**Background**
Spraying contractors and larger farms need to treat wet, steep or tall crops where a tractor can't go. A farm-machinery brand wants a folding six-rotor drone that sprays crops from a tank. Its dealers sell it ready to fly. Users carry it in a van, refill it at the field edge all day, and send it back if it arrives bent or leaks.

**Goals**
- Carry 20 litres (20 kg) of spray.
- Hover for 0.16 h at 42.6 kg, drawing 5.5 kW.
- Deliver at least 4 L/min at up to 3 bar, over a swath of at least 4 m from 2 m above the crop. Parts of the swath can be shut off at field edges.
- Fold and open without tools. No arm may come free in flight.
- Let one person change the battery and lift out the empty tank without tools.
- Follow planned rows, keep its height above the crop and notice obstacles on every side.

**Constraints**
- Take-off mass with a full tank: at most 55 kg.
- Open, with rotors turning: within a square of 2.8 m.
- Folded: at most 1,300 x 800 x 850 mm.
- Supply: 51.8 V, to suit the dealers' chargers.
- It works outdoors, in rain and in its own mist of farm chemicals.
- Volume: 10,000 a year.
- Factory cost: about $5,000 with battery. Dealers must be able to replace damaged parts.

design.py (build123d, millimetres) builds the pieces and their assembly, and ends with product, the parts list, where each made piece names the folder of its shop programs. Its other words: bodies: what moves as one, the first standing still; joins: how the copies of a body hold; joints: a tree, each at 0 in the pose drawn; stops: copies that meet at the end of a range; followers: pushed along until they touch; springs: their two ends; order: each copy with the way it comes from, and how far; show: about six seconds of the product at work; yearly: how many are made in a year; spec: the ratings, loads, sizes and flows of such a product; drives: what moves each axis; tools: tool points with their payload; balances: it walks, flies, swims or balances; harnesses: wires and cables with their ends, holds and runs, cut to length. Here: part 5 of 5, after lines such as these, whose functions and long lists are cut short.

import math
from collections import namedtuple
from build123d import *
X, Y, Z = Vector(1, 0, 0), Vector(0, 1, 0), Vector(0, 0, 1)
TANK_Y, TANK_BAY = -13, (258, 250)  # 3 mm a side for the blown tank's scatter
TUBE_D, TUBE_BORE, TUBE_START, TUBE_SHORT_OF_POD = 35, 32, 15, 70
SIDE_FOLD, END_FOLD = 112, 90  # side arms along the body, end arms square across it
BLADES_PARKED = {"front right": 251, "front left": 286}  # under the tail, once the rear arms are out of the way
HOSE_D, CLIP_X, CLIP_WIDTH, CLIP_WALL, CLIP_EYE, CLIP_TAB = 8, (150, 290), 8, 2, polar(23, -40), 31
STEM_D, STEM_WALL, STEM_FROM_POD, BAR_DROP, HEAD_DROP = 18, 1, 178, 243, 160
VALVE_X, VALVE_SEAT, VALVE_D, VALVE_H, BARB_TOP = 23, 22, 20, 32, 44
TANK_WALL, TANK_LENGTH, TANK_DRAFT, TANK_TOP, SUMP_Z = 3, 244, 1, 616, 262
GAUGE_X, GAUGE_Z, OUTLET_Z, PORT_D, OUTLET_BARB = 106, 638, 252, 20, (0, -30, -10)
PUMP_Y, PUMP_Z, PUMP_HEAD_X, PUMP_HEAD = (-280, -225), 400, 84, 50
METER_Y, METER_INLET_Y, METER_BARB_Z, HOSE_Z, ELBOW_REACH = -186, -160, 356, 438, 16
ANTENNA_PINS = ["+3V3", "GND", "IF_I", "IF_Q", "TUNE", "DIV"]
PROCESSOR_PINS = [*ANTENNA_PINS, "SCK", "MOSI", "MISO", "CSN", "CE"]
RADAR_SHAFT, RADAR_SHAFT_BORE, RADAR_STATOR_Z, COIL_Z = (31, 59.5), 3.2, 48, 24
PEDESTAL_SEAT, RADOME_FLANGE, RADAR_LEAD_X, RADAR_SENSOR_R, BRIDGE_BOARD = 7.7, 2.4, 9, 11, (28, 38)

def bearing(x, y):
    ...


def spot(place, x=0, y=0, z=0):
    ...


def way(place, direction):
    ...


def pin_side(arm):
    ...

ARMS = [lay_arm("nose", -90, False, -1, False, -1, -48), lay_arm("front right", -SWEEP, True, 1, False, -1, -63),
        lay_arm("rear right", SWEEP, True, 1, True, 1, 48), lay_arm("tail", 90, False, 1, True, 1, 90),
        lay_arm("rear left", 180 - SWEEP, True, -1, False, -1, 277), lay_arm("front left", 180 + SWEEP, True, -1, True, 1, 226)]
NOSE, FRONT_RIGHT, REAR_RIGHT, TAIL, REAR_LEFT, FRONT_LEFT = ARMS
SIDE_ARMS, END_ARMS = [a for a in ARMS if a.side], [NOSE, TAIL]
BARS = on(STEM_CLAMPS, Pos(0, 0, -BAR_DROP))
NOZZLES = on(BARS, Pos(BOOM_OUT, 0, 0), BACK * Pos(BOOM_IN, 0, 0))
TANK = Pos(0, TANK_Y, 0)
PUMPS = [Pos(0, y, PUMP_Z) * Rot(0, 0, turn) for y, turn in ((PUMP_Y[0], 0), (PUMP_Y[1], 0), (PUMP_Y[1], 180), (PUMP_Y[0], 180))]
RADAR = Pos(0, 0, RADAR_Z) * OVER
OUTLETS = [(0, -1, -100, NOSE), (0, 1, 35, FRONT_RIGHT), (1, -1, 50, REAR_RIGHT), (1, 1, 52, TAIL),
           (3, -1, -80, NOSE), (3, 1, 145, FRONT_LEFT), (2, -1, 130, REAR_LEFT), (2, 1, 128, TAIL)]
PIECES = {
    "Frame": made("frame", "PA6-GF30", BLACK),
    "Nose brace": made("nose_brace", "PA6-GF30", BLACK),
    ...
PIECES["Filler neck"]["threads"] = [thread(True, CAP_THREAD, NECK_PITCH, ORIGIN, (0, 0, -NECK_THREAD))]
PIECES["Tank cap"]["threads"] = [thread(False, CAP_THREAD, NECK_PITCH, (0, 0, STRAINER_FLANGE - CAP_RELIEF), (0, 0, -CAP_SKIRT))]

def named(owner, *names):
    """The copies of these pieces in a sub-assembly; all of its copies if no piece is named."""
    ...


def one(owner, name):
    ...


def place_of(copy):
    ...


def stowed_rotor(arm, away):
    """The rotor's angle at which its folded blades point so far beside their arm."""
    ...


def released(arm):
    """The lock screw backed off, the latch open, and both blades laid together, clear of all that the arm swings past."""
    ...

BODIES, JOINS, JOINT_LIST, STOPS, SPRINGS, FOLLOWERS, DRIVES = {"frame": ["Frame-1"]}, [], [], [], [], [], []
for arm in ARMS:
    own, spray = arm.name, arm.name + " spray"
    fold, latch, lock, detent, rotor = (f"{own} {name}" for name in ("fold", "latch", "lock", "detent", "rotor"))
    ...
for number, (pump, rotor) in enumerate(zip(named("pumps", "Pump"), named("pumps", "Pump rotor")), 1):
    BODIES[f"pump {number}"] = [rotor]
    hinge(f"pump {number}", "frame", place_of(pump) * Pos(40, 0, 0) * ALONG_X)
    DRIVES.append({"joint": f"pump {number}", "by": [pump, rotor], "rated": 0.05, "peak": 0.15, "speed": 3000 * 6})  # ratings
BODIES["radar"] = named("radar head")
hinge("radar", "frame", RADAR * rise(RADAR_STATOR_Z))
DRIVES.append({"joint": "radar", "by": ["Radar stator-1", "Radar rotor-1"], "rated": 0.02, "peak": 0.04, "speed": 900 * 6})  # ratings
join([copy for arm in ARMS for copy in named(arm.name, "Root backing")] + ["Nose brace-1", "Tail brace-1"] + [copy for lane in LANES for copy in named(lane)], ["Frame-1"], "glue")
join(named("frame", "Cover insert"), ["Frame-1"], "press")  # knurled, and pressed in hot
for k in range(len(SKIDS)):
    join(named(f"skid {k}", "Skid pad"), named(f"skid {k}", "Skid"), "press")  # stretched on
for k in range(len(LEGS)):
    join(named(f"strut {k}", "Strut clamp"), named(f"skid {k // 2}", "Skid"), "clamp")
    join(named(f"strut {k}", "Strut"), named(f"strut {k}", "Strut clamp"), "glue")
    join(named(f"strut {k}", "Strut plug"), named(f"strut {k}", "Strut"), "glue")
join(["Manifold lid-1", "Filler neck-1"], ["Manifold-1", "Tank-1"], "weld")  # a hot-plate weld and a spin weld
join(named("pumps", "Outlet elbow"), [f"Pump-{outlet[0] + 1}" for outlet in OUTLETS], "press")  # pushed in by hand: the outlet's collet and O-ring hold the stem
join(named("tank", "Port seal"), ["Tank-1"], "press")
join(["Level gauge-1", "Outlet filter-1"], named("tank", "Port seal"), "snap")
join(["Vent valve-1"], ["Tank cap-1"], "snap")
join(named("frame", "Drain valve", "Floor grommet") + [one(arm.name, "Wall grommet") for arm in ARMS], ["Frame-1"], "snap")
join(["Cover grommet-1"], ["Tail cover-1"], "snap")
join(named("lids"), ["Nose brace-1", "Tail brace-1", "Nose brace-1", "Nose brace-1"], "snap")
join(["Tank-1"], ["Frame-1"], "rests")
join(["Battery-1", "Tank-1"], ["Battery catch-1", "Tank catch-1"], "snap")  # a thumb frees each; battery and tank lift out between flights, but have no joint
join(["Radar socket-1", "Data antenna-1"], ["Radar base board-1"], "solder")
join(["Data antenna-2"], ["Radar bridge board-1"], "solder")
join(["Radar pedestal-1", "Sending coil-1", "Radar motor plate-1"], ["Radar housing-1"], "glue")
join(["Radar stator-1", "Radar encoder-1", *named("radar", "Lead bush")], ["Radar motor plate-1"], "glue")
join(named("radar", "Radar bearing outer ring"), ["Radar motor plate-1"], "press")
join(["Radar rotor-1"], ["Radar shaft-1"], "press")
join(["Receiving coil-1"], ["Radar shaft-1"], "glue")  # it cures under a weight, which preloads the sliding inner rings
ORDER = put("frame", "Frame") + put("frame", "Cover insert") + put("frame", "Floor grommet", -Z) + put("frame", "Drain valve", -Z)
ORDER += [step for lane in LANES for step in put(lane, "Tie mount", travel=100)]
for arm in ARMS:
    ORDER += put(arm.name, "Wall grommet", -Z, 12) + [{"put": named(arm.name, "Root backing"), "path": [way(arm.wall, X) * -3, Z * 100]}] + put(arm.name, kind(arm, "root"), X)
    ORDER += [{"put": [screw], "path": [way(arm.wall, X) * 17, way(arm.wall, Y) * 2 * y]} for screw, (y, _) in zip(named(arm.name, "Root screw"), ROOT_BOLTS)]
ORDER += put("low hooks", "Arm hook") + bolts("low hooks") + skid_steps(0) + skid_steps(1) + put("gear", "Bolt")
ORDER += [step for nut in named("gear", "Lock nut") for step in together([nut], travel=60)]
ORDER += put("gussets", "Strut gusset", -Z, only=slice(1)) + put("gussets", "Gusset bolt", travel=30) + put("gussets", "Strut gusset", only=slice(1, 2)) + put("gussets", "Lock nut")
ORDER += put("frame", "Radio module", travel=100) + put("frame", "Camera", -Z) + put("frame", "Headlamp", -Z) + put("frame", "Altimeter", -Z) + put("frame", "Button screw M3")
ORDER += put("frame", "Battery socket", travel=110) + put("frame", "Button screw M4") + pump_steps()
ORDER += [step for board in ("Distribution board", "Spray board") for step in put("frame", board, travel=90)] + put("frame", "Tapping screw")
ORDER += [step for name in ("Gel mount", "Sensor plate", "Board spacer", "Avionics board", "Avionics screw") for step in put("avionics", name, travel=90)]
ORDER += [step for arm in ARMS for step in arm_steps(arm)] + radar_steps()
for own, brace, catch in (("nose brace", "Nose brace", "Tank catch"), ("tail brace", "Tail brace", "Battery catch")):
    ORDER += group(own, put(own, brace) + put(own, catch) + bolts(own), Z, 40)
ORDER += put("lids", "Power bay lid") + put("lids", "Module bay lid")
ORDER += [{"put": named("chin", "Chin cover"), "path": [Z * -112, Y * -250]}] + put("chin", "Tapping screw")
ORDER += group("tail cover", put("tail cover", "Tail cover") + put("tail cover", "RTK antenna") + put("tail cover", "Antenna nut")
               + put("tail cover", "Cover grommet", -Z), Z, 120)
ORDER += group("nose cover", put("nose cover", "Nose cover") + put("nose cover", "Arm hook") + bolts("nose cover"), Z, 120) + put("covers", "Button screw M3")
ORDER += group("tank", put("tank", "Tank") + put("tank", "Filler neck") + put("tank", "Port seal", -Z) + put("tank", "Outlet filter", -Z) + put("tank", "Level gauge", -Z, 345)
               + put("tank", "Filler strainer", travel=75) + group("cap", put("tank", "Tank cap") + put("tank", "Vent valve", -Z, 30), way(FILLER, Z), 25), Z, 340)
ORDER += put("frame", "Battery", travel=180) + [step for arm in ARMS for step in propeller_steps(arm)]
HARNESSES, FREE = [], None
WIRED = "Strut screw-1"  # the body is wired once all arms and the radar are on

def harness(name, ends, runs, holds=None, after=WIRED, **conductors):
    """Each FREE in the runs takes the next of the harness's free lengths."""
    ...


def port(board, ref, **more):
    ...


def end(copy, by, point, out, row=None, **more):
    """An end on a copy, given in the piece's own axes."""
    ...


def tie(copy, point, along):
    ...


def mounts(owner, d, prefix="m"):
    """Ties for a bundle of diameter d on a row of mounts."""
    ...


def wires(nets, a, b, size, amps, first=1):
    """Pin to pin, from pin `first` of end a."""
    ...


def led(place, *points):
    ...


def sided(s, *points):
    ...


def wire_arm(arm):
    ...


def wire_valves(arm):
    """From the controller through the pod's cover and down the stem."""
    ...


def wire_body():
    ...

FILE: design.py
def wire_radar():
    base, bridge, fine = "Radar base board-1", "Radar bridge board-1", "AWG30 PTFE"
    harness("sending coil", {"pads": port(base, "J3"), "coil": end("Sending coil-1", "lead", (-3, 0, 0), -Z, -Y, pitch=1.8)}, [["coil", FREE, "pads"]],
            after="@base board", wires=wires(("COIL1", "COIL2"), "pads", "coil", fine, 0.5))
    harness("scan motor", {"pads": port(base, "J4"), "motor": end("Radar stator-1", "lead", (RADAR_LEAD_X, 0, 0), -Z, -Y, pitch=0.8)},
            [["motor", FREE, *led(RADAR, (9, 0, 41), (11, 0, 35), (11, 0, 25), (7, 0, 22.4), (4, 0, 15)), "pads"]], after="@base board", wires=wires("UVW", "pads", "motor", fine, 0.2))
    harness("scan encoder", {"pads": port(base, "J5"), "head": end("Radar encoder-1", "lead", (0, -1.2, 1.8), -Y, X, pitch=0.8)},
            [["head", FREE, *led(RADAR, (-RADAR_SENSOR_R, 0, 42), (-11, 0, 35), (-11, 0, 25), (-7, 0, 22.4), (-5, 0, 15)), "pads"]], after="@base board",
            wires=wires(("+3V3", "GND", "TICK"), "pads", "head", fine, 0.02))
    harness("receiving coil", {"pads": port(bridge, "J3", out=way(RADAR, -Z)), "coil": end("Receiving coil-1", "lead", (0, 0, RADAR_SHAFT[0]), Z, -Y, pitch=2.2)},
            [["coil", FREE, *led(RADAR, (1, 0, 40), (1, 0, 59)), "pads"]], after="@bridge board", wires=wires(("COIL1", "COIL2"), "pads", "coil", fine, 0.4))
    for name, ref, nets in (("processor", "J1", PROCESSOR_PINS), ("antenna", "J2", ANTENNA_PINS)):
        harness(f"radar {name}", {"bridge": port(bridge, ref), "panel": port(f"Radar {name} board-1", "J1")}, [["bridge", FREE, "panel"]],
                after="Radar seal-1", wires=wires(nets, "bridge", "panel", fine, 0.1))


def hose(name, start, finish, via, holds, d=HOSE_D, bore_d=5.5, after=WIRED):
    harness(name, {"in": start, "out": finish}, [["in", FREE, *via, "out"]], holds, after, cables=[{"kind": f"black PU hose {d}x{bore_d}", "d": d, "from": "in", "to": "out"}])


def lay_hose(elbow, arm):
    """From a pump outlet under the floor, below the hinge pin, and along the arm to its valve."""
    own, s, r = arm.name, int(math.copysign(1, spot(place_of(elbow)).X)), HOSE_D / 2
    tee = named(own + " spray", "Bar tee", "Head tee")[0]
    holds, via = {}, []
    if arm in (REAR_RIGHT, REAR_LEFT, TAIL):
        turns = list(mounts(f"hose turns {s}", HOSE_D).values())
        holds = mounts(f"hose lane {s * (1 + arm.side)}", HOSE_D) | {"turn": turns[not arm.side]}
        out, on_past = ([(122, -185, 436), (143, -142, 434)], [(133, 100, 436), (117, 185, 440)]) if arm.side else ([(114, -170, 436), (133, -136, 438)], [(124, 98, 442), (100, 190, 444)])
        via = [*sided(s, *out), "m1", FREE, "m2", FREE, *sided(s, *on_past), "turn", FREE]
    elif arm is NOSE:
        via = sided(s, (76, -350, 440), (52, -400, 447))
    if arm.side:
        clips = {f"clip{k}": {"by": clip, "at": spot(place_of(clip), *CLIP_EYE), "along": way(arm.line, X)} for k, clip in enumerate(named(own, "Hose clip"), 1)}
        y, z = polar(TUBE_D / 2 + r, bearing(*CLIP_EYE))
        clips["tube"] = tie(one(own, "Side arm tube"), spot(arm.line, 420, -pin_side(arm) * y, z), way(arm.line, X))
        clips["stem"] = tie(one(own + " spray", "Bar stem"), spot(place_of(tee), -STEM_D / 2 - r, 0, 170), way(arm.pod, Z))
        via += led(arm.line, (0, pin_side(arm) * 12, -60))
        valve = one(own + " spray", "Section valve")
    else:
        across = s * math.copysign(1, way(arm.line, Y).X)
        clips = {"tube": tie(one(own, "End arm tube"), spot(arm.line, 140, *polar(TUBE_D / 2 + r, 50 * across - 90)), way(arm.line, X))}
        via += led(arm.line, (0, across * 14 + pin_side(arm) * 12, -62))
        valve = named(own + " spray", "Section valve")[across > 0]
    via += [item for name in clips for item in (name, FREE)]
    if not arm.side:
        via += led(arm.pod, (-80, across * 23, -42))
    hose(f"{own} hose" + ("" if arm.side else f" {'right' if s > 0 else 'left'}"), end(elbow, "fitting", (ELBOW_REACH, 0, HOSE_Z - PUMP_Z - PUMP_HEAD / 2), X),
         end(valve, "fitting", (0, 0, BARB_TOP), Z), via, holds | clips)


for arm in ARMS:
    wire_arm(arm)
    wire_valves(arm)
wire_body()
wire_radar()
for elbow, outlet in zip(named("pumps", "Outlet elbow"), OUTLETS):
    lay_hose(elbow, outlet[3])
hose("suction hose", end("Outlet filter-1", "fitting", OUTLET_BARB, -Y), end("Flow meter-1", "fitting", (0, METER_INLET_Y, METER_BARB_Z), -Z), [(0, -145, 252)], {}, 12, 9, "@tank")


def running(turns, pumps):
    """Rotors, radar and pumps, each after so many turns."""
    return {**{f"{arm.name} rotor": arm.sense * 360 * turns for arm in ARMS}, "radar": 180 * turns, **{f"pump {k + 1}": 360 * pumps for k in range(len(PUMPS))}}


def stopped(pose):
    return {joint: value + running(SHOW_TURNS, 0).get(joint, 0) for joint, value in pose.items()}


def folded(*arms):
    return {f"{arm.name} fold": SIDE_FOLD if arm.side else END_FOLD for arm in arms}


def parked(arm):
    return {f"{arm.name} rotor": stowed_rotor(arm, BLADES_PARKED[arm.name])}


SHOW_TURNS = 7
FOLDING = [{joint: value for arm in ARMS for joint, value in released(arm).items()}, folded(FRONT_RIGHT, FRONT_LEFT), folded(REAR_RIGHT, REAR_LEFT),
           parked(FRONT_LEFT), parked(FRONT_RIGHT), folded(*END_ARMS)]
SHOW = [{"move": running(1, 0), "seconds": 1}, {"move": running(SHOW_TURNS - 1, 6), "seconds": 3, "steady": True}, {"move": running(SHOW_TURNS, 6), "seconds": 1},
        *({"move": stopped(pose), "seconds": 0.7} for pose in FOLDING)]
# The first and last stretch of one flow; between them it runs through hoses, meter, manifold and pumps
FLOWS = [{"of": "water", "bar": 0, "in": spot(TANK, z=SUMP_Z + 20), "out": spot(place_of("Outlet filter-1"), *OUTLET_BARB) + Y, "bore": 7},
         {"of": "water", "bar": 3, "in": spot(BARS[0], -VALVE_X, 0, VALVE_SEAT + BARB_TOP - 1), "out": spot(NOZZLES[0], z=-25), "bore": 2.5}]

product = {
    "name": "Agricultural spraying hexacopter drone",
    "yearly": 10000,
    "pieces": PIECES,
    "bodies": BODIES,
    "joins": JOINS,
    "joints": JOINT_LIST,
    "stops": STOPS,
    "springs": SPRINGS,
    "followers": FOLLOWERS,
    "drives": DRIVES,
    "tools": [{"on": "Tank-1", "at": [0, TANK_Y, SUMP_Z], "payload_kg": 20}],
    "balances": True,
    "harnesses": HARNESSES,
    "order": ORDER,
    "show": SHOW,
    "spec": {"grams": 30700, "volts": 51.8, "watts": 5500, "run_hours": 0.16, "use": "outdoor, wet", "flows": FLOWS},  # mass with battery and dry tank; power and time hovering at 42.6 kg
}
